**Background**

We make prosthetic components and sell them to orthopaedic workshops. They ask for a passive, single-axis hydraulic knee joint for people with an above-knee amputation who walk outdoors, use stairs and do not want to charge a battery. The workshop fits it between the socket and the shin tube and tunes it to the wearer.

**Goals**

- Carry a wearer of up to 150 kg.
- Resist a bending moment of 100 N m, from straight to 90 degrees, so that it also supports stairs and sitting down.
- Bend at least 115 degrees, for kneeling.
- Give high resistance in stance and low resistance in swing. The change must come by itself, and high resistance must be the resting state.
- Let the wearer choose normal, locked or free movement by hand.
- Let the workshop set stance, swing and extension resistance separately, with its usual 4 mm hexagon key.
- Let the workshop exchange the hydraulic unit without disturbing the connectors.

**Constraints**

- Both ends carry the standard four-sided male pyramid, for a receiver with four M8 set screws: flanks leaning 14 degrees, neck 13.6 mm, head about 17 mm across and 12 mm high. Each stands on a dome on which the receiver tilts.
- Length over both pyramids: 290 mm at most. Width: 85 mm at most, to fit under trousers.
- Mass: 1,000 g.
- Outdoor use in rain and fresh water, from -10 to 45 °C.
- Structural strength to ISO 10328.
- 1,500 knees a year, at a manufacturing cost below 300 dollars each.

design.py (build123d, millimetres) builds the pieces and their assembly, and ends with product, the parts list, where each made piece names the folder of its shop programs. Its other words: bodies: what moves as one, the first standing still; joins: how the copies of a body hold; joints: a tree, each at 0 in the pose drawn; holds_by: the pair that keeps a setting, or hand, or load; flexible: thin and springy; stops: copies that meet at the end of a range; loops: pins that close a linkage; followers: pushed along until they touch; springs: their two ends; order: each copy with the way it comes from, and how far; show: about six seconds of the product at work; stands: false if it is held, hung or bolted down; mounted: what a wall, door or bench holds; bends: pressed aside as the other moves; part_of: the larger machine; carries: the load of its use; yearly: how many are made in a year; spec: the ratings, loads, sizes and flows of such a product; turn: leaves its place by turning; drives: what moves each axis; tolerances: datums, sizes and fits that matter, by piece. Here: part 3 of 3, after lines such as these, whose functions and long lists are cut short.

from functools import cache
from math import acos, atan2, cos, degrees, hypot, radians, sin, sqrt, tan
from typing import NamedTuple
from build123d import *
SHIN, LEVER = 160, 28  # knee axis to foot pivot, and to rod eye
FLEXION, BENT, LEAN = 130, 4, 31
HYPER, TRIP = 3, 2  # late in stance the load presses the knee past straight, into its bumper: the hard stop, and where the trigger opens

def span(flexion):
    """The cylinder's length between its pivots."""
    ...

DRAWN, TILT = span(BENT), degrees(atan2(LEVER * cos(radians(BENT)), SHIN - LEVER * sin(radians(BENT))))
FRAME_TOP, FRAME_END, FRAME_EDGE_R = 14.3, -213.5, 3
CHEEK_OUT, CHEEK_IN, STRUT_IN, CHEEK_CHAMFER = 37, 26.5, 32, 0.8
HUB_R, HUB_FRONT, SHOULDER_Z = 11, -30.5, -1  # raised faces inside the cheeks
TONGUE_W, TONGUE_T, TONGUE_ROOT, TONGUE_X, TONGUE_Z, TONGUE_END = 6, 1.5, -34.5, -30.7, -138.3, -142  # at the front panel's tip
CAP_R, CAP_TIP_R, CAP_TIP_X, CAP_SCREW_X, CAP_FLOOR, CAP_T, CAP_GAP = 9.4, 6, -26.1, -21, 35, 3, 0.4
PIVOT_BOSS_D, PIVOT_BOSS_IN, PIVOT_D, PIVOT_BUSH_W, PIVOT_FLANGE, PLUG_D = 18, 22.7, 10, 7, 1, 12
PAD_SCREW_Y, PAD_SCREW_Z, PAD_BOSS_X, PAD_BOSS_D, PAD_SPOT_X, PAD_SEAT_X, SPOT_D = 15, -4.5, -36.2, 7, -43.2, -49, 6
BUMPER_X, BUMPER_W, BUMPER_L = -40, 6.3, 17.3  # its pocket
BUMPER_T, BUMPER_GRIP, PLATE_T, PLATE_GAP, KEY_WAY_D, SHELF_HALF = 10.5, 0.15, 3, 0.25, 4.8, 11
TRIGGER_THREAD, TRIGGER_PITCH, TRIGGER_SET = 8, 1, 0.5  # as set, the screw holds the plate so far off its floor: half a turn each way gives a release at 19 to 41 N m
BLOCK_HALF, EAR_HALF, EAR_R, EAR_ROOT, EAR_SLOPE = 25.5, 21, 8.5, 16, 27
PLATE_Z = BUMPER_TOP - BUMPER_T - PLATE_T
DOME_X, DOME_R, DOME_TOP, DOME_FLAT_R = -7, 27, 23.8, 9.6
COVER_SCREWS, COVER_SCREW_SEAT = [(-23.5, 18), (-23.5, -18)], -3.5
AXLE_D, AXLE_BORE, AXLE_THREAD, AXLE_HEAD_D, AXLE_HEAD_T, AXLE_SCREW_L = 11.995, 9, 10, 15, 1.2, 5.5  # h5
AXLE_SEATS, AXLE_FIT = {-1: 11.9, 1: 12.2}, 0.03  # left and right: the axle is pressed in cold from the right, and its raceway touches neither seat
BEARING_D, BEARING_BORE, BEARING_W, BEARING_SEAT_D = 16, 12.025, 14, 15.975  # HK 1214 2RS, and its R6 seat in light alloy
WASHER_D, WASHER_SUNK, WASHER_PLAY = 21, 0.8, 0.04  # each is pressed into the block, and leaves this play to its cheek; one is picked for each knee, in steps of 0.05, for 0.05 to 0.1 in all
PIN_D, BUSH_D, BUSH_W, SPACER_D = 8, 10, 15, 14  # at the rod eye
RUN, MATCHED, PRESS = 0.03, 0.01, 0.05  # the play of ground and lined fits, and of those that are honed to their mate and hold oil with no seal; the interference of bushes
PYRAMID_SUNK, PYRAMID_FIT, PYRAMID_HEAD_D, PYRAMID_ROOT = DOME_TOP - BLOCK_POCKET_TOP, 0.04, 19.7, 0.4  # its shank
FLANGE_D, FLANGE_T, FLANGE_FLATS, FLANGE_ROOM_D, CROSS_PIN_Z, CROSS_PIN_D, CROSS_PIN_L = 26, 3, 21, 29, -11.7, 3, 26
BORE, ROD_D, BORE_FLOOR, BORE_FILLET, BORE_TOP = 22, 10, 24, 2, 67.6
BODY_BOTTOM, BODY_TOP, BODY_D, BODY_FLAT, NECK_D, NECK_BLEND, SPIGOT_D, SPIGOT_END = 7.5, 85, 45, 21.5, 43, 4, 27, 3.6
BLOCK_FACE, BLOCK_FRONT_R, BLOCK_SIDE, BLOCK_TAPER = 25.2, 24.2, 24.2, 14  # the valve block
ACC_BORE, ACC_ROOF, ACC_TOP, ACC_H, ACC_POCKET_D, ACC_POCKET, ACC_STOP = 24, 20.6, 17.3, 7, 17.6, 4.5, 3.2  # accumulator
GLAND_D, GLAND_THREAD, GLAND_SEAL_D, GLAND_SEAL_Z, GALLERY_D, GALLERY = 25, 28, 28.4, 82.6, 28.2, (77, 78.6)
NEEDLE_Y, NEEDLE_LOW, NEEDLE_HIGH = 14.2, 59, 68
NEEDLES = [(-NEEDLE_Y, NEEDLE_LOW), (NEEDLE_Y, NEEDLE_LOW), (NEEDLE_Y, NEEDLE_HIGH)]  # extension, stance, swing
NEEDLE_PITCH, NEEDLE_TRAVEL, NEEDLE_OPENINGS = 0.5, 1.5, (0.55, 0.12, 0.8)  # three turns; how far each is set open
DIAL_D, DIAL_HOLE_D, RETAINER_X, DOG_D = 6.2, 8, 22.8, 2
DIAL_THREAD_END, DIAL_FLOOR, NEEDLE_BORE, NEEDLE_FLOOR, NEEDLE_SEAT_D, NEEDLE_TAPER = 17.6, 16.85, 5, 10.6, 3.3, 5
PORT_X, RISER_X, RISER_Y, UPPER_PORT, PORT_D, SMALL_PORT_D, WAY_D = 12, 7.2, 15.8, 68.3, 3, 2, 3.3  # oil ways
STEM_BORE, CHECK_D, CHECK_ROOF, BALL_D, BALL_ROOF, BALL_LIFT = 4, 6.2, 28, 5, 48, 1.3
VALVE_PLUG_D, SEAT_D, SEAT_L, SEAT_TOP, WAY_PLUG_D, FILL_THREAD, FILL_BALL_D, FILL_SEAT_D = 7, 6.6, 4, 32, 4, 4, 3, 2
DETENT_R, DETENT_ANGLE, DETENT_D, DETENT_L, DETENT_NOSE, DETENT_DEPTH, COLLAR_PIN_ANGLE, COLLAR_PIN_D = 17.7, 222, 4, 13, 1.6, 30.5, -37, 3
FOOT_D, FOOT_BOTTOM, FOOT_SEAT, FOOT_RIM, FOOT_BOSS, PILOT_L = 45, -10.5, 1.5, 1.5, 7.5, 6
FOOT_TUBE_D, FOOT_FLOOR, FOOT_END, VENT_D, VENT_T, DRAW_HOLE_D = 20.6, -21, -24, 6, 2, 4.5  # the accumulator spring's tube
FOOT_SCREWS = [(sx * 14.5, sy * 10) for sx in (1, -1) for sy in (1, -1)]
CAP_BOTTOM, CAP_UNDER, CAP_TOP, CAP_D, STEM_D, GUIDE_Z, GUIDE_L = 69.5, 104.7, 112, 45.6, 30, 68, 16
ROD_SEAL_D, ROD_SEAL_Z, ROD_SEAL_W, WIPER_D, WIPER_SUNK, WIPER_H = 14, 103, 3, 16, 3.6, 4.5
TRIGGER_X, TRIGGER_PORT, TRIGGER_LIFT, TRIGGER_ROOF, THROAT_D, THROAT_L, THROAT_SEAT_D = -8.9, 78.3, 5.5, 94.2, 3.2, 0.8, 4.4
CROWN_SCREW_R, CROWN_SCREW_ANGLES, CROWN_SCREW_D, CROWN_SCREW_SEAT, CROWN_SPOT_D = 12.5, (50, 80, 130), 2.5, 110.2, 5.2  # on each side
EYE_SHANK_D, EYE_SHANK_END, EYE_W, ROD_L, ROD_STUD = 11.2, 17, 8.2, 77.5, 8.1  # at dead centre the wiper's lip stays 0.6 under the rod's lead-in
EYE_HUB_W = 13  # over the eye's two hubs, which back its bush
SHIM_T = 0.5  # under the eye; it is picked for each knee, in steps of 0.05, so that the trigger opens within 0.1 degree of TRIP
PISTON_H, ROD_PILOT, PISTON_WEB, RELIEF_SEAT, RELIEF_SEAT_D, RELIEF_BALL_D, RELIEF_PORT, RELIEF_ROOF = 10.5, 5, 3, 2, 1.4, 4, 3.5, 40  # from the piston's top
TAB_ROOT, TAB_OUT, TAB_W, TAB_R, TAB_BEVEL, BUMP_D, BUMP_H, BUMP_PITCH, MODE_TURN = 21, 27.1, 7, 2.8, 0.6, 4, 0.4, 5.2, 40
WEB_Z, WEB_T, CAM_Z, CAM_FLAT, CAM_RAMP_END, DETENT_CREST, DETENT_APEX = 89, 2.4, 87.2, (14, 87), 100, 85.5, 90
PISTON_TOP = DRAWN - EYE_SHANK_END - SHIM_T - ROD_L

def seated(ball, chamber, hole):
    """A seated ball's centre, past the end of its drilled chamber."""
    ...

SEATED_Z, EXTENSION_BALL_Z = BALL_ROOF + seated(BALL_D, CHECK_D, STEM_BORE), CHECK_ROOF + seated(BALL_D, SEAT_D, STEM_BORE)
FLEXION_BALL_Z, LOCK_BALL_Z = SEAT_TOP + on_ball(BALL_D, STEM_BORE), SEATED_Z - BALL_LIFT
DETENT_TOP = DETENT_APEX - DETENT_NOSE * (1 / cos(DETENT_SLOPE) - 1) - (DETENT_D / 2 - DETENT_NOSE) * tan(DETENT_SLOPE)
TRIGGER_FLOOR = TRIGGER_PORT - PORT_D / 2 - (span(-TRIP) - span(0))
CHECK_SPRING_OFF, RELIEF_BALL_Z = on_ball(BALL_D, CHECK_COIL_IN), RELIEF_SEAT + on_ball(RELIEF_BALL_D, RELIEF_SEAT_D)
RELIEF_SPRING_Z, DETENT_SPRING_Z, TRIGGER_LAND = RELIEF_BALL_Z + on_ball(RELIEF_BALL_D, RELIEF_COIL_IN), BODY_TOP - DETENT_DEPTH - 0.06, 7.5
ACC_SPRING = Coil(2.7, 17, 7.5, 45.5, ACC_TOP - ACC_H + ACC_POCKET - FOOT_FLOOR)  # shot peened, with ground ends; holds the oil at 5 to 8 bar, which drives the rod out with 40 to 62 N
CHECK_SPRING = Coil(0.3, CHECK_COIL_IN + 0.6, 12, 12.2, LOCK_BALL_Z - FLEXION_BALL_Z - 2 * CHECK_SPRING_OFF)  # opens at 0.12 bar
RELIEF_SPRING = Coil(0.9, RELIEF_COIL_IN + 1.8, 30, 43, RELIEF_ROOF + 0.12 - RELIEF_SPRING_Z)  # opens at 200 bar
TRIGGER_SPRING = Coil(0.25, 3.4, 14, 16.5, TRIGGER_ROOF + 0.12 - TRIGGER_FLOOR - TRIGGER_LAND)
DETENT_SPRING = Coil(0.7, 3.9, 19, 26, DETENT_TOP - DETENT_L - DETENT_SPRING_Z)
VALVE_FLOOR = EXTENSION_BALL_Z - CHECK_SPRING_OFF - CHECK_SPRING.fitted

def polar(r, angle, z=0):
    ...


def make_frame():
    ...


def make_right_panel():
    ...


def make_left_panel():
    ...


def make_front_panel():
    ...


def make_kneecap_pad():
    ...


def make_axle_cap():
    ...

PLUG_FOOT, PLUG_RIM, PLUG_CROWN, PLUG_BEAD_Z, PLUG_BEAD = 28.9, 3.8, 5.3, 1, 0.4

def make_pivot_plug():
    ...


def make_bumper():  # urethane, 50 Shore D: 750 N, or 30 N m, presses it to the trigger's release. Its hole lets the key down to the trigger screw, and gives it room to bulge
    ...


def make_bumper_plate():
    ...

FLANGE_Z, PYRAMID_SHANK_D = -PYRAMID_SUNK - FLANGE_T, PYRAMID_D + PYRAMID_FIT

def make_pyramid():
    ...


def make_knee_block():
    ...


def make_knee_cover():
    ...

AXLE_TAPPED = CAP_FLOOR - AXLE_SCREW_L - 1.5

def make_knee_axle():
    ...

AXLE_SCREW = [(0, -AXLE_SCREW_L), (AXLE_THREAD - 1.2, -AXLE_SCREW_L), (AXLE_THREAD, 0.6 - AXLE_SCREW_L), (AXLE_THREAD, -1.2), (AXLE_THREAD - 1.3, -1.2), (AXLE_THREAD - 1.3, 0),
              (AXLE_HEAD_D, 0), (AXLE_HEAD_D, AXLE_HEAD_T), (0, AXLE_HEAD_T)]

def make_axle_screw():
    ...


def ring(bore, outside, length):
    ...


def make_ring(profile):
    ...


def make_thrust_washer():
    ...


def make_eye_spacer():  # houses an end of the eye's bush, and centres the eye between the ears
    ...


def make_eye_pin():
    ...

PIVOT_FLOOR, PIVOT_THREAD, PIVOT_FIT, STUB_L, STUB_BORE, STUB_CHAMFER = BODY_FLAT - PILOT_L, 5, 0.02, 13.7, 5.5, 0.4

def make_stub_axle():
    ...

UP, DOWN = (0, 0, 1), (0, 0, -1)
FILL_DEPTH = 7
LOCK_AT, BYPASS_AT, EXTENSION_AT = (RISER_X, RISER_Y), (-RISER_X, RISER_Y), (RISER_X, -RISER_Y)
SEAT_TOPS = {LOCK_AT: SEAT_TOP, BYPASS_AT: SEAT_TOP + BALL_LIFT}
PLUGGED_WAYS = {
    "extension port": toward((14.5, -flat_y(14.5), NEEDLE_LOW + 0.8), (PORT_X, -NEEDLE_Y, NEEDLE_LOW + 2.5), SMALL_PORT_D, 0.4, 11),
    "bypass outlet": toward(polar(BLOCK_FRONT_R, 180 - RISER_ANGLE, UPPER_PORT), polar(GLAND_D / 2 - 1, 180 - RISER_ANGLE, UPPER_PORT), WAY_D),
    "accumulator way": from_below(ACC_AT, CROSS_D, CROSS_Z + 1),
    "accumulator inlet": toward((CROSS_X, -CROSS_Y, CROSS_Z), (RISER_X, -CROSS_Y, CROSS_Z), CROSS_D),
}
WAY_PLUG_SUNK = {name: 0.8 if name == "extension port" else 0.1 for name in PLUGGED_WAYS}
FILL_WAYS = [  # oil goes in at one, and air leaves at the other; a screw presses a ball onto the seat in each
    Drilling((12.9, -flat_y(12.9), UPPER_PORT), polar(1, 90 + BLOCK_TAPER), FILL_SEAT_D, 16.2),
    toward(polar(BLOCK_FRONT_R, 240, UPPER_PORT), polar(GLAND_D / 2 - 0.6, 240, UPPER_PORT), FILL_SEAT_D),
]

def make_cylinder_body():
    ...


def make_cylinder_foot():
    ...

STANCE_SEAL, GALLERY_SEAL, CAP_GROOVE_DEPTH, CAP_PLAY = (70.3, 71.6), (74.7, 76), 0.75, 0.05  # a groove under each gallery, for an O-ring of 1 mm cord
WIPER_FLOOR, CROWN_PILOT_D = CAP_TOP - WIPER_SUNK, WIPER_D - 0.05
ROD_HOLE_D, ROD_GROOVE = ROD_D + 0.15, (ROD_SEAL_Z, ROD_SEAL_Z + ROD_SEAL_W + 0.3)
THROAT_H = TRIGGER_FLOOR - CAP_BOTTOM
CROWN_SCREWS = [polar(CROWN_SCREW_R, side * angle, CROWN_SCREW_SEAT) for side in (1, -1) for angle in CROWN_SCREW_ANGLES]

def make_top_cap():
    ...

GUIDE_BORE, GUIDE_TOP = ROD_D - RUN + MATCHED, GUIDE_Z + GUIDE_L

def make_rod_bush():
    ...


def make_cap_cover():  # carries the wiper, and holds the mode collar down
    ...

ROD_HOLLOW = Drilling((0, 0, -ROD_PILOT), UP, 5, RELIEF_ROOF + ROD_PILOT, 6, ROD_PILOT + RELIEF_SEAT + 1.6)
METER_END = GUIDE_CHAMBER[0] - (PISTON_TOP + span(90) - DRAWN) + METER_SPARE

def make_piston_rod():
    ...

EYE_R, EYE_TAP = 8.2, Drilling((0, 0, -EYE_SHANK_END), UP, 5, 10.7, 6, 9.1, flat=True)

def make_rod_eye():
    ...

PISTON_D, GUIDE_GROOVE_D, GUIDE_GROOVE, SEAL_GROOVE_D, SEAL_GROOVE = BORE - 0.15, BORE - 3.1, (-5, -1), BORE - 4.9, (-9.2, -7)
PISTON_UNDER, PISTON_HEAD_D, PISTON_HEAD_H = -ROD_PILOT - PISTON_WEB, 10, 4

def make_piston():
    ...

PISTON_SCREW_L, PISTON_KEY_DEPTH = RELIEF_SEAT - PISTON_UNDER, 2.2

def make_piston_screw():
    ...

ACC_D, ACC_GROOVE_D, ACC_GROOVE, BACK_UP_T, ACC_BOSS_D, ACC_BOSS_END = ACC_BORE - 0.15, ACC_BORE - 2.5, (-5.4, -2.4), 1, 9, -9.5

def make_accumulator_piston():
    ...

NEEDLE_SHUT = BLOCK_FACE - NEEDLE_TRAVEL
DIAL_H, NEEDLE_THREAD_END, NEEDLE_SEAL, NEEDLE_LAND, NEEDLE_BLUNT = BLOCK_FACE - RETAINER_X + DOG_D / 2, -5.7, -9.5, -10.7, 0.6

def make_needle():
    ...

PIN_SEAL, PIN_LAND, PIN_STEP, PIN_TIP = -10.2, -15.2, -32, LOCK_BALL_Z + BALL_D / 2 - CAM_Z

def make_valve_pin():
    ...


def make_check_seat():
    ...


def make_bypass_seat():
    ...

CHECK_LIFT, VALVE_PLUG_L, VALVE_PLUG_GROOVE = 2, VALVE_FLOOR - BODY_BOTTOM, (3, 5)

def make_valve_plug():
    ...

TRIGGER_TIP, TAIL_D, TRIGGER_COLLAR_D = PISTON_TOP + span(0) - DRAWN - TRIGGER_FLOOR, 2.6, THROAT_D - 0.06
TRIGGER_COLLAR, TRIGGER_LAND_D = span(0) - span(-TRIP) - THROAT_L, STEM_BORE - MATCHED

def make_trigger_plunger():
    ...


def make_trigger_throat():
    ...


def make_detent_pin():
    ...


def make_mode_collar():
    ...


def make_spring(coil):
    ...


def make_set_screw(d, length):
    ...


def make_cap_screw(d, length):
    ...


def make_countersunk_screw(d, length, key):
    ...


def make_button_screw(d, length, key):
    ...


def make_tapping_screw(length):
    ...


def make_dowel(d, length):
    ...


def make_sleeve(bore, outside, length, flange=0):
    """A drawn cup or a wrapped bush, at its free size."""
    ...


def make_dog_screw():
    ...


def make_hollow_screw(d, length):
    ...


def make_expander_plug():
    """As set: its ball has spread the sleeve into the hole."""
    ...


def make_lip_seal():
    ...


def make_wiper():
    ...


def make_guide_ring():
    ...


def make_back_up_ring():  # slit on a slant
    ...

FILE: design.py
def make_o_ring(bore, cord):
    with BuildPart() as ring:
        Torus((bore + cord) / 2, cord / 2)
    return ring.part


def make_ball(d):
    with BuildPart() as ball:
        Sphere(d / 2)
    return ball.part


# ---------------------------------------------------------------- assembly
KNEE_HEIGHT = 124.3
KNEE = Pos(0, 0, KNEE_HEIGHT) * Rot(0, LEAN - 90, 0)
THIGH = KNEE * Rot(0, BENT, 0)
CYLINDER = KNEE * Pos(0, 0, -SHIN) * Rot(0, TILT, 0)
SIDES = (-1, 1)


def facing(at, way, x_dir=None):
    """A place whose z points that way."""
    return Location(Plane(at, x_dir=x_dir, z_dir=way))


def sideways(x, y, z):
    """A place whose z points outward from the middle plane."""
    return facing((x, y, z), (0, 1 if y > 0 else -1, 0), (1, 0, 0))


def in_hole(hole, sunk):
    """A place so far down a drilling in the cylinder, whose z points out of it."""
    return CYLINDER * facing(Vector(hole.at) + Vector(hole.along) * sunk, -Vector(hole.along))


def spot(place, *point):
    return [round(v, 3) for v in (place * Pos(*point)).position]


def way(place, *vector):
    return [round(v, 6) for v in (place * Pos(*Vector(*vector).normalized())).position - place.position]


NEEDLE_PLACES = [CYLINDER * facing((NEEDLE_SHUT + opening, y, z), (1, 0, 0), (0, 1, 0)) for (y, z), opening in zip(NEEDLES, NEEDLE_OPENINGS)]
VALVE_PINS = {"lock pin": (*LOCK_AT, CAM_Z), "bypass pin": (*BYPASS_AT, WEB_Z)}
BALLS = {"flexion check": (*LOCK_AT, FLEXION_BALL_Z), "extension check": (*EXTENSION_AT, EXTENSION_BALL_Z), "bypass check": (*BYPASS_AT, FLEXION_BALL_Z + BALL_LIFT),
         "lock ball": (*LOCK_AT, LOCK_BALL_Z), "bypass ball": (*BYPASS_AT, SEATED_Z)}
CHECK_SPRINGS = [(*LOCK_AT, FLEXION_BALL_Z + CHECK_SPRING_OFF), (*EXTENSION_AT, VALVE_FLOOR), (*BYPASS_AT, FLEXION_BALL_Z + BALL_LIFT + CHECK_SPRING_OFF)]
VALVE_PLUGS = [CYLINDER * Pos(*at, BODY_BOTTOM) for at in (LOCK_AT, EXTENSION_AT, BYPASS_AT)]
FILL_BALL_SUNK, TRIGGER_SCREW_L = FILL_DEPTH + seated(FILL_BALL_D, WAY_D, FILL_SEAT_D), 8
PISTON_PLACE = CYLINDER * Pos(0, 0, PISTON_TOP)

if __name__ == "__main__":
    pyramid, cross_pin, axle_cap, axle_screw, washer = make_pyramid(), make_dowel(CROSS_PIN_D, CROSS_PIN_L), make_axle_cap(), make_axle_screw(), make_thrust_washer()
    stub_axle, pivot_plug, needle, valve_pin, valve_plug, spacer = make_stub_axle(), make_pivot_plug(), make_needle(), make_valve_pin(), make_valve_plug(), make_eye_spacer()
    ball, check_spring, way_plug = make_ball(BALL_D), make_spring(CHECK_SPRING), make_expander_plug()
    assembly = Compound(children=[
        KNEE * make_frame(),  # Frame-1
        KNEE * make_left_panel(),  # Left panel-1
        KNEE * make_right_panel(),  # Right panel-1
        KNEE * make_front_panel(),  # Front panel-1
        KNEE * make_kneecap_pad(),  # Kneecap pad-1
        *[KNEE * facing((PAD_SEAT_X, s * PAD_SCREW_Y, PAD_SCREW_Z), (-1, 0, 0)) * make_button_screw(3, 12, 2) for s in SIDES],  # Pad screw, nylon patch
        KNEE * Pos(0, 0, FRAME_END) * Rot(180, 0, 0) * pyramid,  # Pyramid-1
        KNEE * sideways(0, CROSS_PIN_L / 2, FRAME_END - CROSS_PIN_Z) * Pos(0, 0, -CROSS_PIN_L) * cross_pin,  # Cross pin-1
        KNEE * Pos(BUMPER_X, 0, PLATE_Z + PLATE_T) * make_bumper(),  # Bumper-1
        KNEE * Pos(BUMPER_X, 0, PLATE_Z) * make_bumper_plate(),  # Bumper plate-1
        KNEE * Pos(BUMPER_X, 0, PLATE_Z) * make_hollow_screw(TRIGGER_THREAD, TRIGGER_SCREW_L),  # Trigger screw, nylon patch-1
        KNEE * facing((0, 0, 0), (0, 1, 0), (1, 0, 0)) * make_knee_axle(),  # Knee axle-1
        *[KNEE * sideways(0, s * CAP_FLOOR, 0) * axle_screw for s in SIDES],  # Axle screw, thread lock
        *[KNEE * sideways(0, s * CAP_FLOOR, 0) * axle_cap for s in SIDES],  # Axle cap
        *[KNEE * sideways(CAP_SCREW_X, s * (CAP_FLOOR + CAP_T - 0.04), 0) * make_countersunk_screw(3, 6, 2) for s in SIDES],  # Cap screw, nylon patch
        *[KNEE * sideways(0, s * (PIVOT_BOSS_IN - PIVOT_FLANGE), -SHIN) * make_sleeve(PIVOT_D + 0.01, PLUG_D + PRESS, PIVOT_BUSH_W, PIVOT_BOSS_D) for s in SIDES],  # Pivot bush
        *[KNEE * sideways(0, s * PLUG_FOOT, -SHIN) * pivot_plug for s in SIDES],  # Pivot plug
        THIGH * make_knee_block(),  # Knee block-1
        THIGH * make_knee_cover(),  # Knee cover-1
        *[THIGH * Pos(x, y, COVER_SCREW_SEAT) * make_tapping_screw(13) for x, y in COVER_SCREWS],  # Cover screw
        THIGH * Pos(DOME_X, 0, DOME_TOP) * pyramid,  # Pyramid-2
        THIGH * sideways(DOME_X, CROSS_PIN_L / 2, DOME_TOP + CROSS_PIN_Z) * Pos(0, 0, -CROSS_PIN_L) * cross_pin,  # Cross pin-2
        *[THIGH * sideways(0, s * (BLOCK_HALF - WASHER_SUNK - BEARING_W), 0) * make_sleeve(BEARING_BORE, BEARING_D, BEARING_W) for s in SIDES],  # Needle bearing
        *[THIGH * sideways(0, s * (BLOCK_HALF - WASHER_SUNK), 0) * washer for s in SIDES],  # Thrust washer
        THIGH * facing((LEVER, 0, 0), (0, 1, 0)) * make_eye_pin(),  # Eye pin-1
        *[THIGH * sideways(LEVER, s * EAR_HALF, 0) * make_button_screw(5, 8, 3) for s in SIDES],  # Eye screw, thread lock
        CYLINDER * make_cylinder_body(),  # Cylinder body-1
        CYLINDER * make_cylinder_foot(),  # Cylinder foot-1
        *[CYLINDER * facing((x, y, FOOT_SEAT), DOWN) * make_cap_screw(3, 12) for x, y in FOOT_SCREWS],  # Foot screw, thread lock
        CYLINDER * Pos(0, 0, FOOT_END) * make_ring(ring(1, VENT_D + 0.15, VENT_T)),  # Vent-1
        *[CYLINDER * sideways(0, s * PIVOT_FLOOR, 0) * stub_axle for s in SIDES],  # Stub axle
        *[CYLINDER * sideways(0, s * (PIVOT_FLOOR + STUB_L), 0) * make_button_screw(PIVOT_THREAD, 20, 3) for s in SIDES],  # Pivot screw, thread lock
        CYLINDER * make_top_cap(),  # Top cap-1
        CYLINDER * make_rod_bush(),  # Rod bush-1
        CYLINDER * Pos(0, 0, ROD_GROOVE[1] - ROD_SEAL_W) * make_lip_seal(),  # Rod seal-1
        CYLINDER * make_cap_cover(),  # Cap cover-1
        *[CYLINDER * Pos(at) * make_button_screw(CROWN_SCREW_D, 8, 1.5) for at in CROWN_SCREWS],  # Crown screw, thread lock
        CYLINDER * Pos(0, 0, WIPER_FLOOR) * make_wiper(),  # Rod wiper-1
        CYLINDER * Pos(0, 0, (GLAND_SEAL_Z + BODY_TOP) / 2) * make_o_ring(25.5, 1.5),  # Cap seal-1
        CYLINDER * Pos(0, 0, sum(GALLERY_SEAL) / 2) * make_o_ring(24.5, 1),  # Gallery seal-1
        CYLINDER * Pos(0, 0, sum(STANCE_SEAL) / 2) * make_o_ring(23, 1),  # Stance seal-1
        PISTON_PLACE * make_piston_rod(),  # Piston rod-1
        PISTON_PLACE * Pos(0, 0, ROD_L) * make_ring(ring(6.1, ROD_D, SHIM_T)),  # Rod shim-1
        CYLINDER * Pos(0, 0, DRAWN) * make_rod_eye(),  # Rod eye-1
        CYLINDER * facing((0, -BUSH_W / 2, DRAWN), (0, 1, 0)) * make_sleeve(PIN_D, BUSH_D + PRESS, BUSH_W),  # Eye bush-1
        *[CYLINDER * sideways(0, s * EYE_HUB_W / 2, DRAWN) * spacer for s in SIDES],  # Eye spacer
        PISTON_PLACE * make_piston(),  # Piston-1
        PISTON_PLACE * Pos(0, 0, PISTON_UNDER) * make_piston_screw(),  # Piston screw, thread lock-1
        PISTON_PLACE * Pos(0, 0, sum(SEAL_GROOVE) / 2) * make_o_ring(17, 1.8),  # Piston seal-1
        PISTON_PLACE * Pos(0, 0, SEAL_GROOVE[0] + 0.1) * make_ring(ring(SEAL_GROOVE_D + 3, BORE - RUN, 2)),  # Glide ring-1
        PISTON_PLACE * Pos(0, 0, GUIDE_GROOVE[0] + 0.05) * make_guide_ring(),  # Guide ring-1
        PISTON_PLACE * Pos(0, 0, RELIEF_BALL_Z) * make_ball(RELIEF_BALL_D),  # Relief ball-1
        PISTON_PLACE * Pos(0, 0, RELIEF_SPRING_Z) * make_spring(RELIEF_SPRING),  # Relief spring-1
        CYLINDER * Pos(0, 0, ACC_TOP) * make_accumulator_piston(),  # Accumulator piston-1
        CYLINDER * Pos(0, 0, ACC_TOP + (sum(ACC_GROOVE) + BACK_UP_T) / 2) * make_o_ring(21, 1.5),  # Accumulator seal-1
        CYLINDER * Pos(0, 0, ACC_TOP + ACC_GROOVE[0]) * make_back_up_ring(),  # Back-up ring-1
        CYLINDER * Pos(0, 0, FOOT_FLOOR) * make_spring(ACC_SPRING),  # Accumulator spring-1
        *[place * needle for place in NEEDLE_PLACES],  # Needle
        *[place * Pos(0, 0, NEEDLE_SEAL) * make_o_ring(3.2, 1) for place in NEEDLE_PLACES],  # Needle seal
        *[CYLINDER * sideways(RETAINER_X, y / NEEDLE_Y * (NEEDLE_Y + DIAL_D / 2 + 3.1), z) * make_dog_screw() for y, z in NEEDLES],  # Retaining screw, thread lock
        *[CYLINDER * Pos(at) * valve_pin for at in VALVE_PINS.values()],  # Valve pin
        *[CYLINDER * Pos(at) * Pos(0, 0, PIN_SEAL) * make_o_ring(2.2, 1) for at in VALVE_PINS.values()],  # Stem seal
        CYLINDER * Pos(TRIGGER_X, 0, TRIGGER_FLOOR) * make_trigger_plunger(),  # Trigger plunger-1
        CYLINDER * Pos(TRIGGER_X, 0, TRIGGER_FLOOR + TRIGGER_LAND) * make_spring(TRIGGER_SPRING),  # Trigger spring-1
        CYLINDER * Pos(TRIGGER_X, 0, CAP_BOTTOM) * make_trigger_throat(),  # Trigger throat-1
        *[CYLINDER * Pos(at) * ball for at in BALLS.values()],  # Ball
        CYLINDER * Pos(*LOCK_AT, SEAT_TOPS[LOCK_AT]) * make_check_seat(),  # Check seat-1
        CYLINDER * Pos(*BYPASS_AT, SEAT_TOPS[BYPASS_AT]) * make_bypass_seat(),  # Bypass seat-1
        *[CYLINDER * Pos(at) * check_spring for at in CHECK_SPRINGS],  # Check spring
        *[place * valve_plug for place in VALVE_PLUGS],  # Valve plug
        *[place * Pos(0, 0, sum(VALVE_PLUG_GROOVE) / 2) * make_o_ring(4.5, 1.5) for place in VALVE_PLUGS],  # Plug seal
        *[in_hole(hole, WAY_PLUG_SUNK[name]) * way_plug for name, hole in PLUGGED_WAYS.items()],  # Way plug
        *[in_hole(hole, FILL_BALL_SUNK) * make_ball(FILL_BALL_D) for hole in FILL_WAYS],  # Fill ball
        *[in_hole(hole, FILL_BALL_SUNK - FILL_BALL_D / 2 - 4) * make_set_screw(FILL_THREAD, 4) for hole in FILL_WAYS],  # Fill screw
        CYLINDER * make_mode_collar(),  # Mode collar-1
        CYLINDER * Pos(polar(DETENT_R, DETENT_ANGLE, DETENT_TOP)) * make_detent_pin(),  # Detent pin-1
        CYLINDER * Pos(polar(DETENT_R, DETENT_ANGLE, DETENT_SPRING_Z)) * make_spring(DETENT_SPRING),  # Detent spring-1
        CYLINDER * Pos(polar(DETENT_R, COLLAR_PIN_ANGLE, BODY_TOP - 5)) * make_dowel(COLLAR_PIN_D, 8),  # Collar pin-1
    ])


def made(folder, material, finish, **more):
    return {"folder": folder, "material": material, "finish": finish, **more}


def thread(male, d, pitch, start, end):
    return {"male": male, "d": d, "pitch": pitch, "from": list(start), "to": list(end)}


def band(at, size):
    return {"at": [round(v, 3) for v in at], "size": size}


def copies(name, count):
    return [f"{name}-{k + 1}" for k in range(count)]


def put(what, place, direction, travel):
    return {"put": what if isinstance(what, list) else [what], "from": way(place, *direction), "travel": travel}


def move(place, direction, travel):
    return [round(v * travel, 3) for v in way(place, *direction)]


def plug_in(copy, hole):
    return put(copy, CYLINDER, -Vector(hole.along), 14)


def with_seal(name, copy, seal, direction, travel):
    """A stem gets its O-ring, and then goes into the body."""
    return [{"group": name, "steps": [put(copy, CYLINDER, direction, 5), put(seal, CYLINDER, direction, 15)]}, put(f"@{name}", CYLINDER, direction, travel)]


def along_cylinder(name, at, ends, direction=UP, **more):
    return {"name": name, "type": "slide", "on": "cylinder", "moves": name, "at": spot(CYLINDER, *at), "axis": way(CYLINDER, *direction), "range": ends, **more}


def turns(opening):
    """A needle's degrees from where it is set to shut, and to wide open."""
    return [round(-opening / NEEDLE_PITCH * 360, 1), round((NEEDLE_TRAVEL - opening) / NEEDLE_PITCH * 360, 1)]


def coil_spring(copy, fixed, start, moving, direction, coil):
    return {"copy": copy, "from": [fixed, spot(CYLINDER, *start)], "to": [moving, spot(CYLINDER, *(Vector(*start) + Vector(*direction) * coil.fitted))]}


def bend(flexion, seconds):
    return {"move": {"knee": flexion - BENT, "accumulator": round((span(flexion) - DRAWN) * (ROD_D / ACC_BORE) ** 2, 2)}, "seconds": seconds}


LEFT, RIGHT, FRONT, REAR = (0, -1, 0), (0, 1, 0), (-1, 0, 0), (1, 0, 0)
ALLOY, STAINLESS, HARD_STAINLESS, WIRE, ACETAL = "aluminium 7075-T6", "stainless steel 303", "stainless steel 420", "stainless steel 304", "acetal (POM)"
BRONZE, RACE_STAINLESS = "bronze CuSn12", "stainless steel 440C"
TITANIUM = "titanium grade 5"  # Ti-6Al-4V
GREY, BLACK, ANODISED, HARD_ANODISED = "#d4d5d7 plastic", "#1c1c1e plastic", "#1e1e21 anodised aluminium", "#4a484a anodised aluminium"
ADJUSTERS = ("extension needle", "stance needle", "swing needle")

LOWER_CHAMBER, UPPER_CHAMBER = spot(CYLINDER, 0, 0, BORE_FLOOR + 10), spot(CYLINDER, 9, 0, (PISTON_TOP + CAP_BOTTOM) / 2)
RELIEF_BAR, RELIEF_LIFT, SWUNG, (STANCE_SHUT, STANCE_OPEN) = 200, 1.5, 25, turns(NEEDLE_OPENINGS[1])


def flexion_flow(opened, shut):
    checks = {"flexion check": CHECK_LIFT, "bypass check": CHECK_LIFT}
    return {"of": "oil", "bar": RELIEF_BAR, "in": LOWER_CHAMBER, "out": UPPER_CHAMBER, "bore": 0.3, "open": {**checks, **opened}, "shut": {**checks, **shut}}


# No motor, board or cable: the wearer's thigh swings the knee, and about 21 ml of hydraulic oil (ISO VG 15, viscosity index over 300) brakes it. The stroke is 31.9.
# 100 N m is 3.6 kN in the rod and 95 bar with the knee straight, and 7.6 kN and 200 bar at 66 degrees. There the relief valve opens, in every mode, and guards the frame.
# The lever shrinks on to dead centre at 90 degrees, where the wearer sits, and the rod's metering groove makes up for it on the way. To kneel, and to rise from kneeling or a low seat, the collar is set to free swing.
product = {
    "name": "Passive hydraulic prosthetic knee joint",
    "yearly": 1500,
    "stands": False,
    "mounted": ["Pyramid-1"],
    "part_of": "above-knee prosthesis",
    "pieces": {
        "Frame": made("frame", "aluminium A356", "#17171a paint"),  # cast, and heat treated to T6
        "Left panel": made("left_panel", "ASA", GREY),
        "Right panel": made("right_panel", "ASA", GREY),
        "Front panel": made("front_panel", "ASA", GREY),
        "Kneecap pad": made("kneecap_pad", "TPU", "#222225 plastic"),
        "Axle cap": made("axle_cap", "ASA", GREY),
        "Pivot plug": made("pivot_plug", "TPU", BLACK),
        "Pyramid": made("pyramid", TITANIUM, "titanium"),
        "Bumper": made("bumper", "TPU", "#c8a040 plastic"),
        "Bumper plate": made("bumper_plate", "stainless steel 304", "stainless steel"),
        "Knee axle": made("knee_axle", RACE_STAINLESS, "stainless steel", threads=[thread(False, AXLE_THREAD, 1, (0, 0, s * CAP_FLOOR), (0, 0, s * AXLE_TAPPED)) for s in SIDES]),
        "Axle screw, thread lock": made("axle_screw", ALLOY, HARD_ANODISED, threads=[thread(True, AXLE_THREAD, 1, (0, 0, AXLE_SCREW[3][1]), (0, 0, -AXLE_SCREW_L))]),
        "Thrust washer": made("thrust_washer", ACETAL, BLACK),
        "Stub axle": made("stub_axle", HARD_STAINLESS, "stainless steel"),
        "Knee block": made("knee_block", ALLOY, ANODISED),
        "Knee cover": made("knee_cover", "ASA", BLACK),
        "Eye pin": made("eye_pin", HARD_STAINLESS, "stainless steel"),
        "Eye spacer": made("eye_spacer", ACETAL, BLACK),
        "Cylinder body": made("cylinder_body", ALLOY, HARD_ANODISED, threads=[thread(False, GLAND_THREAD, 1, (0, 0, GLAND_SEAL_Z), (0, 0, GALLERY[1])),
                                                                                *[thread(False, DIAL_HOLE_D, NEEDLE_PITCH, (BLOCK_FACE, y, z), (DIAL_THREAD_END, y, z)) for y, z in NEEDLES]]),
        "Cylinder foot": made("cylinder_foot", ALLOY, HARD_ANODISED, threads=[thread(False, PIVOT_THREAD, 0.8, (0, s * PIVOT_FLOOR, 0), (0, s * ACC_POCKET_D / 2, 0)) for s in SIDES]),
        "Top cap": made("top_cap", ALLOY, ANODISED, threads=[thread(True, GLAND_THREAD, 1, (0, 0, GLAND_SEAL_Z), (0, 0, GALLERY[1] + 0.4))]),
        "Rod bush": made("rod_bush", BRONZE, "bronze"),
        "Cap cover": made("cap_cover", ALLOY, ANODISED),
        "Piston rod": made("piston_rod", HARD_STAINLESS, "chrome", threads=[thread(True, 6, 1, (0, 0, ROD_L + 1.5), (0, 0, ROD_L + ROD_STUD)),
                                                                             thread(False, 6, 1, ROD_HOLLOW.at, (0, 0, ROD_HOLLOW.tap_depth - ROD_PILOT))]),
        "Rod eye": made("rod_eye", ALLOY, ANODISED, threads=[thread(False, 6, 1, EYE_TAP.at, (0, 0, EYE_TAP.tap_depth - EYE_SHANK_END))]),
        "Piston": made("piston", ALLOY, HARD_ANODISED),
        "Piston screw, thread lock": made("piston_screw", HARD_STAINLESS, "stainless steel", threads=[thread(True, 6, 1, (0, 0, PISTON_WEB - 1), (0, 0, PISTON_SCREW_L))]),
        "Accumulator piston": made("accumulator_piston", ACETAL, "white plastic"),
        "Needle": made("needle", STAINLESS, "stainless steel", threads=[thread(True, DIAL_HOLE_D, NEEDLE_PITCH, (0, 0, -DIAL_H), (0, 0, NEEDLE_THREAD_END))]),
        "Valve plug": made("valve_plug", ALLOY, "aluminium"),
        **{name: made(name.lower().replace(" ", "_"), STAINLESS, "stainless steel") for name in ("Valve pin", "Check seat", "Bypass seat", "Trigger plunger", "Trigger throat", "Detent pin")},
        "Mode collar": made("mode_collar", "PBT-GF30", "#2a2a2c plastic"),
        "Accumulator spring": made("accumulator_spring", "spring steel", "zinc steel"),
        **{name: made(name.lower().replace(" ", "_"), WIRE, "stainless steel") for name in ("Check spring", "Relief spring", "Trigger spring", "Detent spring")},
        **{name: {"bought": size, "finish": "stainless steel"} for name, size in {  # screws in A4-80
            "Pad screw, nylon patch": "ISO7380 M3x12", "Cap screw, nylon patch": "ISO10642 M3x6", "Cover screw": "TAPPING 2.9x13", "Eye screw, thread lock": "ISO7380 M5x8",
            "Foot screw, thread lock": "ISO4762 M3x12", "Fill screw": "ISO4026 M4x4", "Ball": "BALL 5", "Relief ball": "BALL 4", "Fill ball": "BALL 3", "Cross pin": "ISO2338 3x26",
            "Collar pin": "ISO2338 3x8", "Pivot screw, thread lock": "ISO7380 M5x20"}.items()},
        "Crown screw, thread lock": {"bought": "ISO7380 M2.5x8", "finish": "blackened steel", "material": "stainless steel"},

        **{name: {"bought": size, "material": "rubber NBR"} for name, size in {  # 70 Shore A; the gallery and stance seals, which have 200 bar against a gap of 0.05, 90 Shore A
            "Cap seal": "ORING 25.5x1.5", "Gallery seal": "ORING 24.5x1", "Stance seal": "ORING 23x1", "Piston seal": "ORING 17x1.8", "Accumulator seal": "ORING 21x1.5", "Needle seal": "ORING 3.2x1",
            "Stem seal": "ORING 2.2x1", "Plug seal": "ORING 4.5x1.5"}.items()},
        "Trigger screw, nylon patch": {"bought": "hollow lock screw M8 x 1, 8 long, with a 4 mm hexagon right through, A4", "finish": "stainless steel", "material": "stainless steel", "grams": 1.7,
                                       "threads": [thread(True, TRIGGER_THREAD, TRIGGER_PITCH, (0, 0, 0), (0, 0, -TRIGGER_SCREW_L))]},
        "Retaining screw, thread lock": {"bought": "dog point set screw ISO 4028 M3 x 3, A4", "finish": "stainless steel", "material": "stainless steel", "grams": 0.1,
                                         "threads": [thread(True, 3, 0.5, (0, 0, 0), (0, 0, -2))]},
        "Rod shim": {"bought": "precision shim ring 6 x 10 x 0.5, from a set of 0.1 to 1", "finish": "stainless steel", "material": "stainless steel", "grams": 0.2},
        "Way plug": {"bought": "stainless ball expander plug 4 x 4, 350 bar", "finish": "stainless steel", "material": "stainless steel", "grams": 0.3},
        "Vent": {"bought": "press-in vent 6 x 2, with a waterproof membrane", "finish": BLACK, "material": "PP", "grams": 0.1},
        "Rod seal": {"bought": "U-cup rod seal 10 x 14 x 3, NBR 90, 160 bar", "finish": "black rubber", "material": "rubber NBR", "grams": 0.2},
        "Rod wiper": {"bought": "press-in rod wiper 10 x 16 x 3/4.5, NBR", "finish": "black rubber", "material": "rubber NBR", "grams": 1},
        "Glide ring": {"bought": "PTFE piston glide ring 22 x 17.1 x 2.2, 400 bar", "finish": "#6b5a45 plastic", "material": "PTFE", "grams": 0.3, "flexible": True},
        "Guide ring": {"bought": "step-cut piston ring 22 x 18.9 x 4, carbon-filled PTFE, made to cross ports", "finish": "#6b5a45 plastic", "material": "PTFE", "grams": 0.9, "flexible": True},
        "Back-up ring": {"bought": "scarf-cut PTFE back-up ring 21.5 x 24 x 1", "finish": "white plastic", "material": "PTFE", "grams": 0.2, "flexible": True},
        "Needle bearing": {"bought": "sealed drawn-cup needle roller bearing HK1214-2RS, 12 x 16 x 14", "finish": "steel", "material": "steel", "grams": 8},
        "Pivot bush": {"bought": "PTFE-lined flanged bronze bush 10 x 12 x 7, flange 18 x 1", "finish": "bronze", "material": "bronze", "grams": 3},
        "Eye bush": {"bought": "PTFE-lined bronze bush 8 x 10 x 15", "finish": "bronze", "material": "bronze", "grams": 3.3},
    },
    "bodies": {
        "shin": ["Frame-1"],  # the trigger screw is a setting too: it lifts or lowers plate and bumper, which makes the release harder or easier, and here stays as set
        "thigh": ["Knee block-1", "Knee cover-1", "Pyramid-2", "Cross pin-2", "Eye pin-1",
                  *[copy for name in ("Cover screw", "Needle bearing", "Thrust washer", "Eye screw, thread lock") for copy in copies(name, 2)]],
        "cylinder": ["Cylinder body-1", "Cylinder foot-1", "Vent-1", "Top cap-1", "Cap cover-1", "Rod bush-1", "Rod seal-1", "Rod wiper-1", "Cap seal-1", "Gallery seal-1", "Stance seal-1", "Collar pin-1", "Trigger throat-1",
                     "Accumulator spring-1", "Trigger spring-1", "Detent spring-1", *copies("Foot screw, thread lock", 4), *copies("Way plug", 4), *copies("Crown screw, thread lock", len(CROWN_SCREWS)),
                     *[copy for name in ("Retaining screw, thread lock", "Check spring", "Valve plug", "Plug seal") for copy in copies(name, 3)],
                     "Check seat-1", "Bypass seat-1", *[copy for name in ("Stub axle", "Pivot screw, thread lock", "Fill ball", "Fill screw") for copy in copies(name, 2)]],
        "rod": ["Piston rod-1", "Rod shim-1", "Rod eye-1", "Eye bush-1", *copies("Eye spacer", 2), "Piston-1", "Piston screw, thread lock-1", "Piston seal-1", "Glide ring-1", "Guide ring-1", "Relief spring-1"],
        "relief": ["Relief ball-1"],
        "collar": ["Mode collar-1"],
        "detent": ["Detent pin-1"],
        "trigger": ["Trigger plunger-1"],
        "accumulator": ["Accumulator piston-1", "Accumulator seal-1", "Back-up ring-1"],
        **{name: [f"Ball-{k}"] for k, name in enumerate(BALLS, 1)},
        **{name: [f"Needle-{k}", f"Needle seal-{k}"] for k, name in enumerate(ADJUSTERS, 1)},
        **{name: [f"Valve pin-{k}", f"Stem seal-{k}"] for k, name in enumerate(VALVE_PINS, 1)},
    },
    "joins": [
        *[[copy, "Frame-1", "snap"] for copy in ("Left panel-1", "Right panel-1", *copies("Pivot plug", 2))],
        *[[copy, "Frame-1", "press"] for copy in ("Bumper-1", "Knee axle-1", "Pyramid-1", "Cross pin-1", *copies("Pivot bush", 2))],
        *[[copy, "Knee block-1", "press"] for copy in ("Pyramid-2", "Cross pin-2", *copies("Needle bearing", 2), *copies("Thrust washer", 2))],
        *[[copy, "Cylinder body-1", "press"] for copy in ("Collar pin-1", "Check seat-1", "Bypass seat-1", *copies("Way plug", 4))],
        *[[copy, "Top cap-1", "press"] for copy in ("Rod bush-1", "Trigger throat-1")], ["Rod wiper-1", "Cap cover-1", "press"],
        *[[f"Cross pin-{k}", f"Pyramid-{k}", "press"] for k in (1, 2)],
        ["Eye bush-1", "Rod eye-1", "press"], *[[copy, "Eye bush-1", "press"] for copy in copies("Eye spacer", 2)], ["Vent-1", "Cylinder foot-1", "press"],
        # these threads are bonded with a grade that hand tools undo
        ["Rod eye-1", "Piston rod-1", "glue"],
        *[[copy, "Cylinder body-1", "glue"] for copy in copies("Retaining screw, thread lock", 3)],
    ],
    "joints": [
        {"name": "knee", "type": "hinge", "on": "shin", "moves": "thigh", "at": spot(KNEE, 0, 0, 0), "axis": RIGHT, "range": [-HYPER - BENT, FLEXION - BENT], "holds_by": "load"},
        {"name": "foot pivot", "type": "hinge", "on": "shin", "moves": "cylinder", "at": spot(CYLINDER, 0, 0, 0), "axis": RIGHT},  # the loop rocks it through 17 degrees
        {"name": "stroke", "type": "slide", "on": "cylinder", "moves": "rod", "at": spot(CYLINDER, 0, 0, PISTON_TOP), "axis": way(CYLINDER, *UP), "range": [span(90) - DRAWN, span(-HYPER) - DRAWN]},
        {"name": "mode", "type": "hinge", "on": "cylinder", "moves": "collar", "at": spot(CYLINDER, 0, 0, WEB_Z), "axis": way(CYLINDER, *UP), "range": [-MODE_TURN, MODE_TURN],
         "holds_by": ["Detent pin-1", "Mode collar-1"]},
        along_cylinder("lock pin", VALVE_PINS["lock pin"], [0, WEB_Z - CAM_Z]), along_cylinder("lock ball", BALLS["lock ball"], [0, BALL_LIFT]),
        along_cylinder("bypass pin", VALVE_PINS["bypass pin"], [CAM_Z - WEB_Z, 0]), along_cylinder("bypass ball", BALLS["bypass ball"], [-BALL_LIFT, 0]),
        along_cylinder("detent", polar(DETENT_R, DETENT_ANGLE, DETENT_TOP), [DETENT_CREST - DETENT_TOP, 0]),
        along_cylinder("trigger", (TRIGGER_X, 0, TRIGGER_FLOOR), [0, TRIGGER_LIFT]),
        along_cylinder("accumulator", (0, 0, ACC_TOP), [ACC_STOP + ACC_H - ACC_TOP, ACC_ROOF - ACC_TOP], holds_by="load"),
        along_cylinder("extension check", BALLS["extension check"], [0, CHECK_LIFT], DOWN, holds_by="load"),
        # these three balls have no stop: each lifts as far as the flow presses its spring
        *[along_cylinder(name, BALLS[name], [0, CHECK_LIFT], holds_by="load") for name in ("flexion check", "bypass check")],
        along_cylinder("relief", (0, 0, PISTON_TOP + RELIEF_BALL_Z), [0, RELIEF_LIFT], on="rod", holds_by="load"),
        *[{"name": name, "type": "screw", "on": "cylinder", "moves": name, "at": spot(place, 0, 0, 0), "axis": way(place, *UP), "pitch": NEEDLE_PITCH, "range": turns(opening),
           "holds_by": [f"Needle seal-{k}", "Cylinder body-1"]} for k, (name, place, opening) in enumerate(zip(ADJUSTERS, NEEDLE_PLACES, NEEDLE_OPENINGS), 1)],
    ],
    "drives": [],
    "loops": [{"between": ["rod", "thigh"], "at": spot(THIGH, LEVER, 0, 0), "axis": RIGHT}],
    "bends": [["Bumper-1", "Knee block-1"]],
    "stops": [
        *[{"joint": "knee", "at": end - BENT, "between": ["Knee block-1", "Frame-1"]} for end in (-HYPER, FLEXION)],
        *[{"joint": "mode", "at": end, "between": ["Mode collar-1", "Collar pin-1"]} for end in (-MODE_TURN, MODE_TURN)],
        {"joint": "trigger", "at": TRIGGER_LIFT, "between": ["Trigger plunger-1", "Top cap-1"]},
        *[{"joint": name, "at": turns(opening)[1], "between": [f"Needle-{k}", f"Retaining screw, thread lock-{k}"]} for k, (name, opening) in enumerate(zip(ADJUSTERS, NEEDLE_OPENINGS), 1)],
    ],
    "followers": [
        *[{"joint": name, "between": [f"Valve pin-{k}", "Mode collar-1"], "toward": 1} for k, name in enumerate(VALVE_PINS, 1)],  # by its ball, and by the oil's pressure
        {"joint": "lock ball", "between": ["Ball-4", "Valve pin-1"], "toward": 1},
        {"joint": "bypass ball", "between": ["Ball-5", "Valve pin-2"], "toward": 1},
        {"joint": "detent", "between": ["Detent pin-1", "Mode collar-1"], "toward": 1},
        {"joint": "trigger", "between": ["Trigger plunger-1", "Piston-1"], "toward": -1},  # the flow holds it up after the piston has left
    ],
    "springs": [
        coil_spring("Accumulator spring-1", "cylinder", (0, 0, FOOT_FLOOR), "accumulator", UP, ACC_SPRING),
        coil_spring("Check spring-1", "flexion check", CHECK_SPRINGS[0], "lock ball", UP, CHECK_SPRING),
        coil_spring("Check spring-2", "cylinder", CHECK_SPRINGS[1], "extension check", UP, CHECK_SPRING),
        coil_spring("Check spring-3", "bypass check", CHECK_SPRINGS[2], "bypass ball", UP, CHECK_SPRING),
        coil_spring("Relief spring-1", "rod", (0, 0, PISTON_TOP + RELIEF_SPRING_Z + RELIEF_SPRING.fitted), "relief", DOWN, RELIEF_SPRING),
        coil_spring("Trigger spring-1", "cylinder", (TRIGGER_X, 0, TRIGGER_FLOOR + TRIGGER_LAND + TRIGGER_SPRING.fitted), "trigger", DOWN, TRIGGER_SPRING),
        coil_spring("Detent spring-1", "cylinder", polar(DETENT_R, DETENT_ANGLE, DETENT_SPRING_Z), "detent", UP, DETENT_SPRING),
    ],
    "order": [
        put("Frame-1", KNEE, UP, 10),
        put("Pyramid-1", KNEE, UP, 245), put("Cross pin-1", KNEE, RIGHT, 55),
        *[{"put": [f"Pivot bush-{k}"], "path": [move(KNEE, side, 15), move(KNEE, UP, 50), move(KNEE, REAR, 70)]} for k, side in ((1, RIGHT), (2, LEFT))],
        put("Trigger screw, nylon patch-1", KNEE, DOWN, 15), put("Bumper plate-1", KNEE, UP, 45), put("Bumper-1", KNEE, UP, 40),
        {"group": "block", "steps": [
            put("Knee block-1", THIGH, UP, 5), put("Pyramid-2", THIGH, DOWN, 65), put("Cross pin-2", THIGH, RIGHT, 50),
            *[put(f"{name}-{k}", THIGH, side, 25) for name in ("Needle bearing", "Thrust washer") for k, side in ((1, LEFT), (2, RIGHT))],
            put("Knee cover-1", THIGH, DOWN, 25), put(copies("Cover screw", 2), THIGH, UP, 35)]},
        {"put": ["@block"], "path": [move(KNEE, REAR, 9), move(KNEE, UP, 70)]},
        put("Knee axle-1", KNEE, RIGHT, 80),  # small end first; both ends press home together, with the far cheek on an anvil
        put("Axle screw, thread lock-1", KNEE, LEFT, 15), put("Axle screw, thread lock-2", KNEE, RIGHT, 15),
        {"group": "cylinder", "steps": [
            put("Cylinder body-1", CYLINDER, UP, 10),
            *[plug_in(copy, hole) for copy, hole in zip(copies("Way plug", 4), PLUGGED_WAYS.values())],
            *[put(copy, CYLINDER, DOWN, 50) for copy in ("Ball-4", "Check spring-1", "Ball-1", "Check seat-1", "Ball-5", "Check spring-3", "Ball-3", "Bypass seat-1", "Ball-2", "Check spring-2")],
            *[step for k in (1, 2, 3) for step in with_seal(f"plug {k}", f"Valve plug-{k}", f"Plug seal-{k}", DOWN, 25)],
            *[step for k, (y, z) in enumerate(NEEDLES, 1) for step in (
                {"group": f"needle {k}", "steps": [put(f"Needle-{k}", CYLINDER, REAR, 5), put(f"Needle seal-{k}", CYLINDER, FRONT, 10)]},
                put(f"@needle {k}", CYLINDER, REAR, 20), put(f"Retaining screw, thread lock-{k}", CYLINDER, (0, y, 0), 10))],
            *[step for k, name in enumerate(VALVE_PINS, 1) for step in with_seal(name, f"Valve pin-{k}", f"Stem seal-{k}", UP, 42)],
            put(["Detent spring-1", "Collar pin-1"], CYLINDER, UP, 32), put("Detent pin-1", CYLINDER, UP, 10),
            {"group": "accumulator", "steps": [put("Accumulator piston-1", CYLINDER, DOWN, 5), put("Back-up ring-1", CYLINDER, UP, 10), put("Accumulator seal-1", CYLINDER, UP, 10)]},
            put("@accumulator", CYLINDER, DOWN, 20), put("Accumulator spring-1", CYLINDER, DOWN, 20), put("Cylinder foot-1", CYLINDER, DOWN, 35), put(copies("Foot screw, thread lock", 4), CYLINDER, DOWN, 40),
            {"group": "head", "steps": [
                put("Top cap-1", CYLINDER, UP, 5),
                put("Rod bush-1", CYLINDER, DOWN, 20), put("Rod seal-1", CYLINDER, UP, 20),
                put("Trigger spring-1", CYLINDER, DOWN, 30), put("Trigger plunger-1", CYLINDER, DOWN, 25), put("Trigger throat-1", CYLINDER, DOWN, 10),
                put("Cap seal-1", CYLINDER, DOWN, 20), put("Gallery seal-1", CYLINDER, DOWN, 12), put("Stance seal-1", CYLINDER, DOWN, 10),
                {"group": "piston", "steps": [
                    put("Piston-1", CYLINDER, DOWN, 5), put("Piston seal-1", CYLINDER, DOWN, 12), put("Glide ring-1", CYLINDER, DOWN, 12), put("Guide ring-1", CYLINDER, UP, 12),
                    put("Piston rod-1", CYLINDER, UP, 12), put("Relief spring-1", CYLINDER, DOWN, 55), put("Relief ball-1", CYLINDER, DOWN, 20), put("Piston screw, thread lock-1", CYLINDER, DOWN, 18)]},
                put("@piston", CYLINDER, DOWN, 90)]},
            put("@head", CYLINDER, UP, 45), put("Mode collar-1", CYLINDER, UP, 70),
            {"group": "crown", "steps": [put("Cap cover-1", CYLINDER, UP, 5), put("Rod wiper-1", CYLINDER, UP, 10)]},
            put("@crown", CYLINDER, UP, 50), put(copies("Crown screw, thread lock", len(CROWN_SCREWS)), CYLINDER, UP, 15),
            *[plug_in(f"{name}-{k}", hole) for k, hole in enumerate(FILL_WAYS, 1) for name in ("Fill ball", "Fill screw")],  # after filling under vacuum
            put("Vent-1", CYLINDER, DOWN, 8),
            # The shim makes up the difference between the cylinder's length at which its trigger opens, and the knee's at TRIP. A soft clamp holds the rod against the eye's spanner.
            {"group": "eye", "steps": [put("Rod eye-1", CYLINDER, UP, 5), put("Eye bush-1", CYLINDER, RIGHT, 15), put("Eye spacer-1", CYLINDER, LEFT, 8), put("Eye spacer-2", CYLINDER, RIGHT, 8)]},
            put("Rod shim-1", CYLINDER, UP, 10), put("@eye", CYLINDER, UP, 12)]},
        # the cylinder goes in and out through the rear opening, with the knee block in place
        {**put("@cylinder", CYLINDER * Rot(0, SWUNG, 0), UP, 120), "turn": {"at": spot(KNEE, 60, 0, -140), "axis": RIGHT, "angle": SWUNG}},
        *[put(f"{name}-{k}", KNEE, side, 30) for name in ("Stub axle", "Pivot screw, thread lock") for k, side in ((1, LEFT), (2, RIGHT))], put("Eye pin-1", KNEE, LEFT, 50),
        *[put(f"{name}-{k}", KNEE, side, 20) for name in ("Eye screw, thread lock", "Axle cap", "Cap screw, nylon patch", "Pivot plug") for k, side in ((1, LEFT), (2, RIGHT))],
        put("Left panel-1", KNEE, LEFT, 20), put("Right panel-1", KNEE, RIGHT, 20),
        {"put": ["Front panel-1"], "turn": {"at": spot(KNEE, TONGUE_ROOT, 0, TONGUE_END), "axis": RIGHT, "angle": -3}, "path": [move(KNEE, (-1, 0, 5), 4), move(KNEE, FRONT, 25)]},
        put("Kneecap pad-1", KNEE, FRONT, 30), put(copies("Pad screw, nylon patch", 2), KNEE, FRONT, 20),
    ],
    "show": [
        bend(-HYPER, 0.4),  # late stance: the bumper gives, and the piston lifts the trigger
        bend(65, 0.8), bend(0, 0.8),  # swing
        {"move": {"mode": MODE_TURN}, "seconds": 0.5},  # free swing, to kneel
        bend(FLEXION, 1.4), bend(BENT, 1.2),
        {"move": {"mode": -MODE_TURN}, "seconds": 0.6},  # lock
        {"move": {"mode": 0}, "seconds": 0.4},
    ],
    "tolerances": {  # the press fits that carry the wearer, the bearings' fits, and what meters the oil
        "Frame": {"datums": [[0, CHEEK_IN, HUB_R], [0, CHEEK_IN + 4, 0], [0, PIVOT_BOSS_IN + 3, -SHIN]]},
        "Knee block": {"datums": [[-WASHER_D, BLOCK_HALF, 0], [0, BLOCK_HALF - 8, 0], [LEVER, EAR_HALF - 5, 0]],
                       "features": [*[band((0, s * (BLOCK_HALF - 8), 0), "JS6") for s in SIDES],
                                    *[{"at": [1 - WASHER_D / 2, s * (BLOCK_HALF - WASHER_SUNK), 0], "place": 0.025} for s in SIDES]]},
        "Knee axle": {"features": [band((AXLE_D / 2, 0, 0), [-0.003, 0.005]), *[band(((AXLE_SEATS[s] + AXLE_FIT) / 2, 0, s * (CHEEK_IN + 4)), [0, 0.01]) for s in SIDES]]},
        "Pyramid": {"features": [band((PYRAMID_SHANK_D / 2, 0, -PYRAMID_SUNK / 2), "js6")]},
        "Cylinder body": {"features": [band((NEEDLE_FLOOR - 1, y + NEEDLE_SEAT_D / 2, z), "H7") for y, z in NEEDLES]},
        "Trigger plunger": {"features": [band((-TRIGGER_COLLAR_D / 2, 0, TRIGGER_COLLAR - THROAT_L / 2), "js7"), band((TRIGGER_LAND_D / 2, 0, TRIGGER_LAND / 2), "js5")]},
        "Top cap": {"features": [band((TRIGGER_X + STEM_BORE / 2, 0, TRIGGER_FLOOR + TRIGGER_LAND), "JS5")]},
        "Piston rod": {"features": [band((0, (ROD_D - RUN) / 2, METER_END), "js5")]},
        "Rod bush": {"features": [band((0, GUIDE_BORE / 2, z), "JS5") for z in (GUIDE_Z + 1, GUIDE_TOP - 1)]},
        "Trigger throat": {"features": [band((THROAT_D / 2, 0, THROAT_H - THROAT_L / 2), "H7")]},
        "together": [["Pyramid", "Frame"], ["Pyramid", "Knee block"]],
    },
    "carries": [{"on": ["Pyramid-2"], "newtons": 1470, "way": way(KNEE, *DOWN)}],
    "spec": {
        "grams": 1000,
        "use": "worn, outdoor, wet", "celsius": [-10, 45],  # fresh water only
        "loads": [{"in": "Cylinder body-1", "bar": RELIEF_BAR}, {"joint": "knee", "newton_metres": 100}],
        "flows": [
            flexion_flow({"stance needle": STANCE_OPEN}, {"stance needle": STANCE_OPEN, "mode": -MODE_TURN}),  # stance, and lock
            flexion_flow({"stance needle": STANCE_SHUT, "trigger": TRIGGER_LIFT}, {"stance needle": STANCE_SHUT, "trigger": 0}),  # swing
            flexion_flow({"stance needle": STANCE_SHUT, "mode": MODE_TURN}, {"stance needle": STANCE_SHUT, "mode": 0}),  # free swing
            flexion_flow({"mode": -MODE_TURN, "relief": RELIEF_LIFT}, {"mode": -MODE_TURN, "relief": 0}),  # overload
            {"of": "oil", "bar": 130, "in": UPPER_CHAMBER, "out": LOWER_CHAMBER, "bore": 0.3, "open": {"extension check": CHECK_LIFT}, "shut": {"extension check": 0}},  # extension, at the cushion's peak
        ],
    },
}
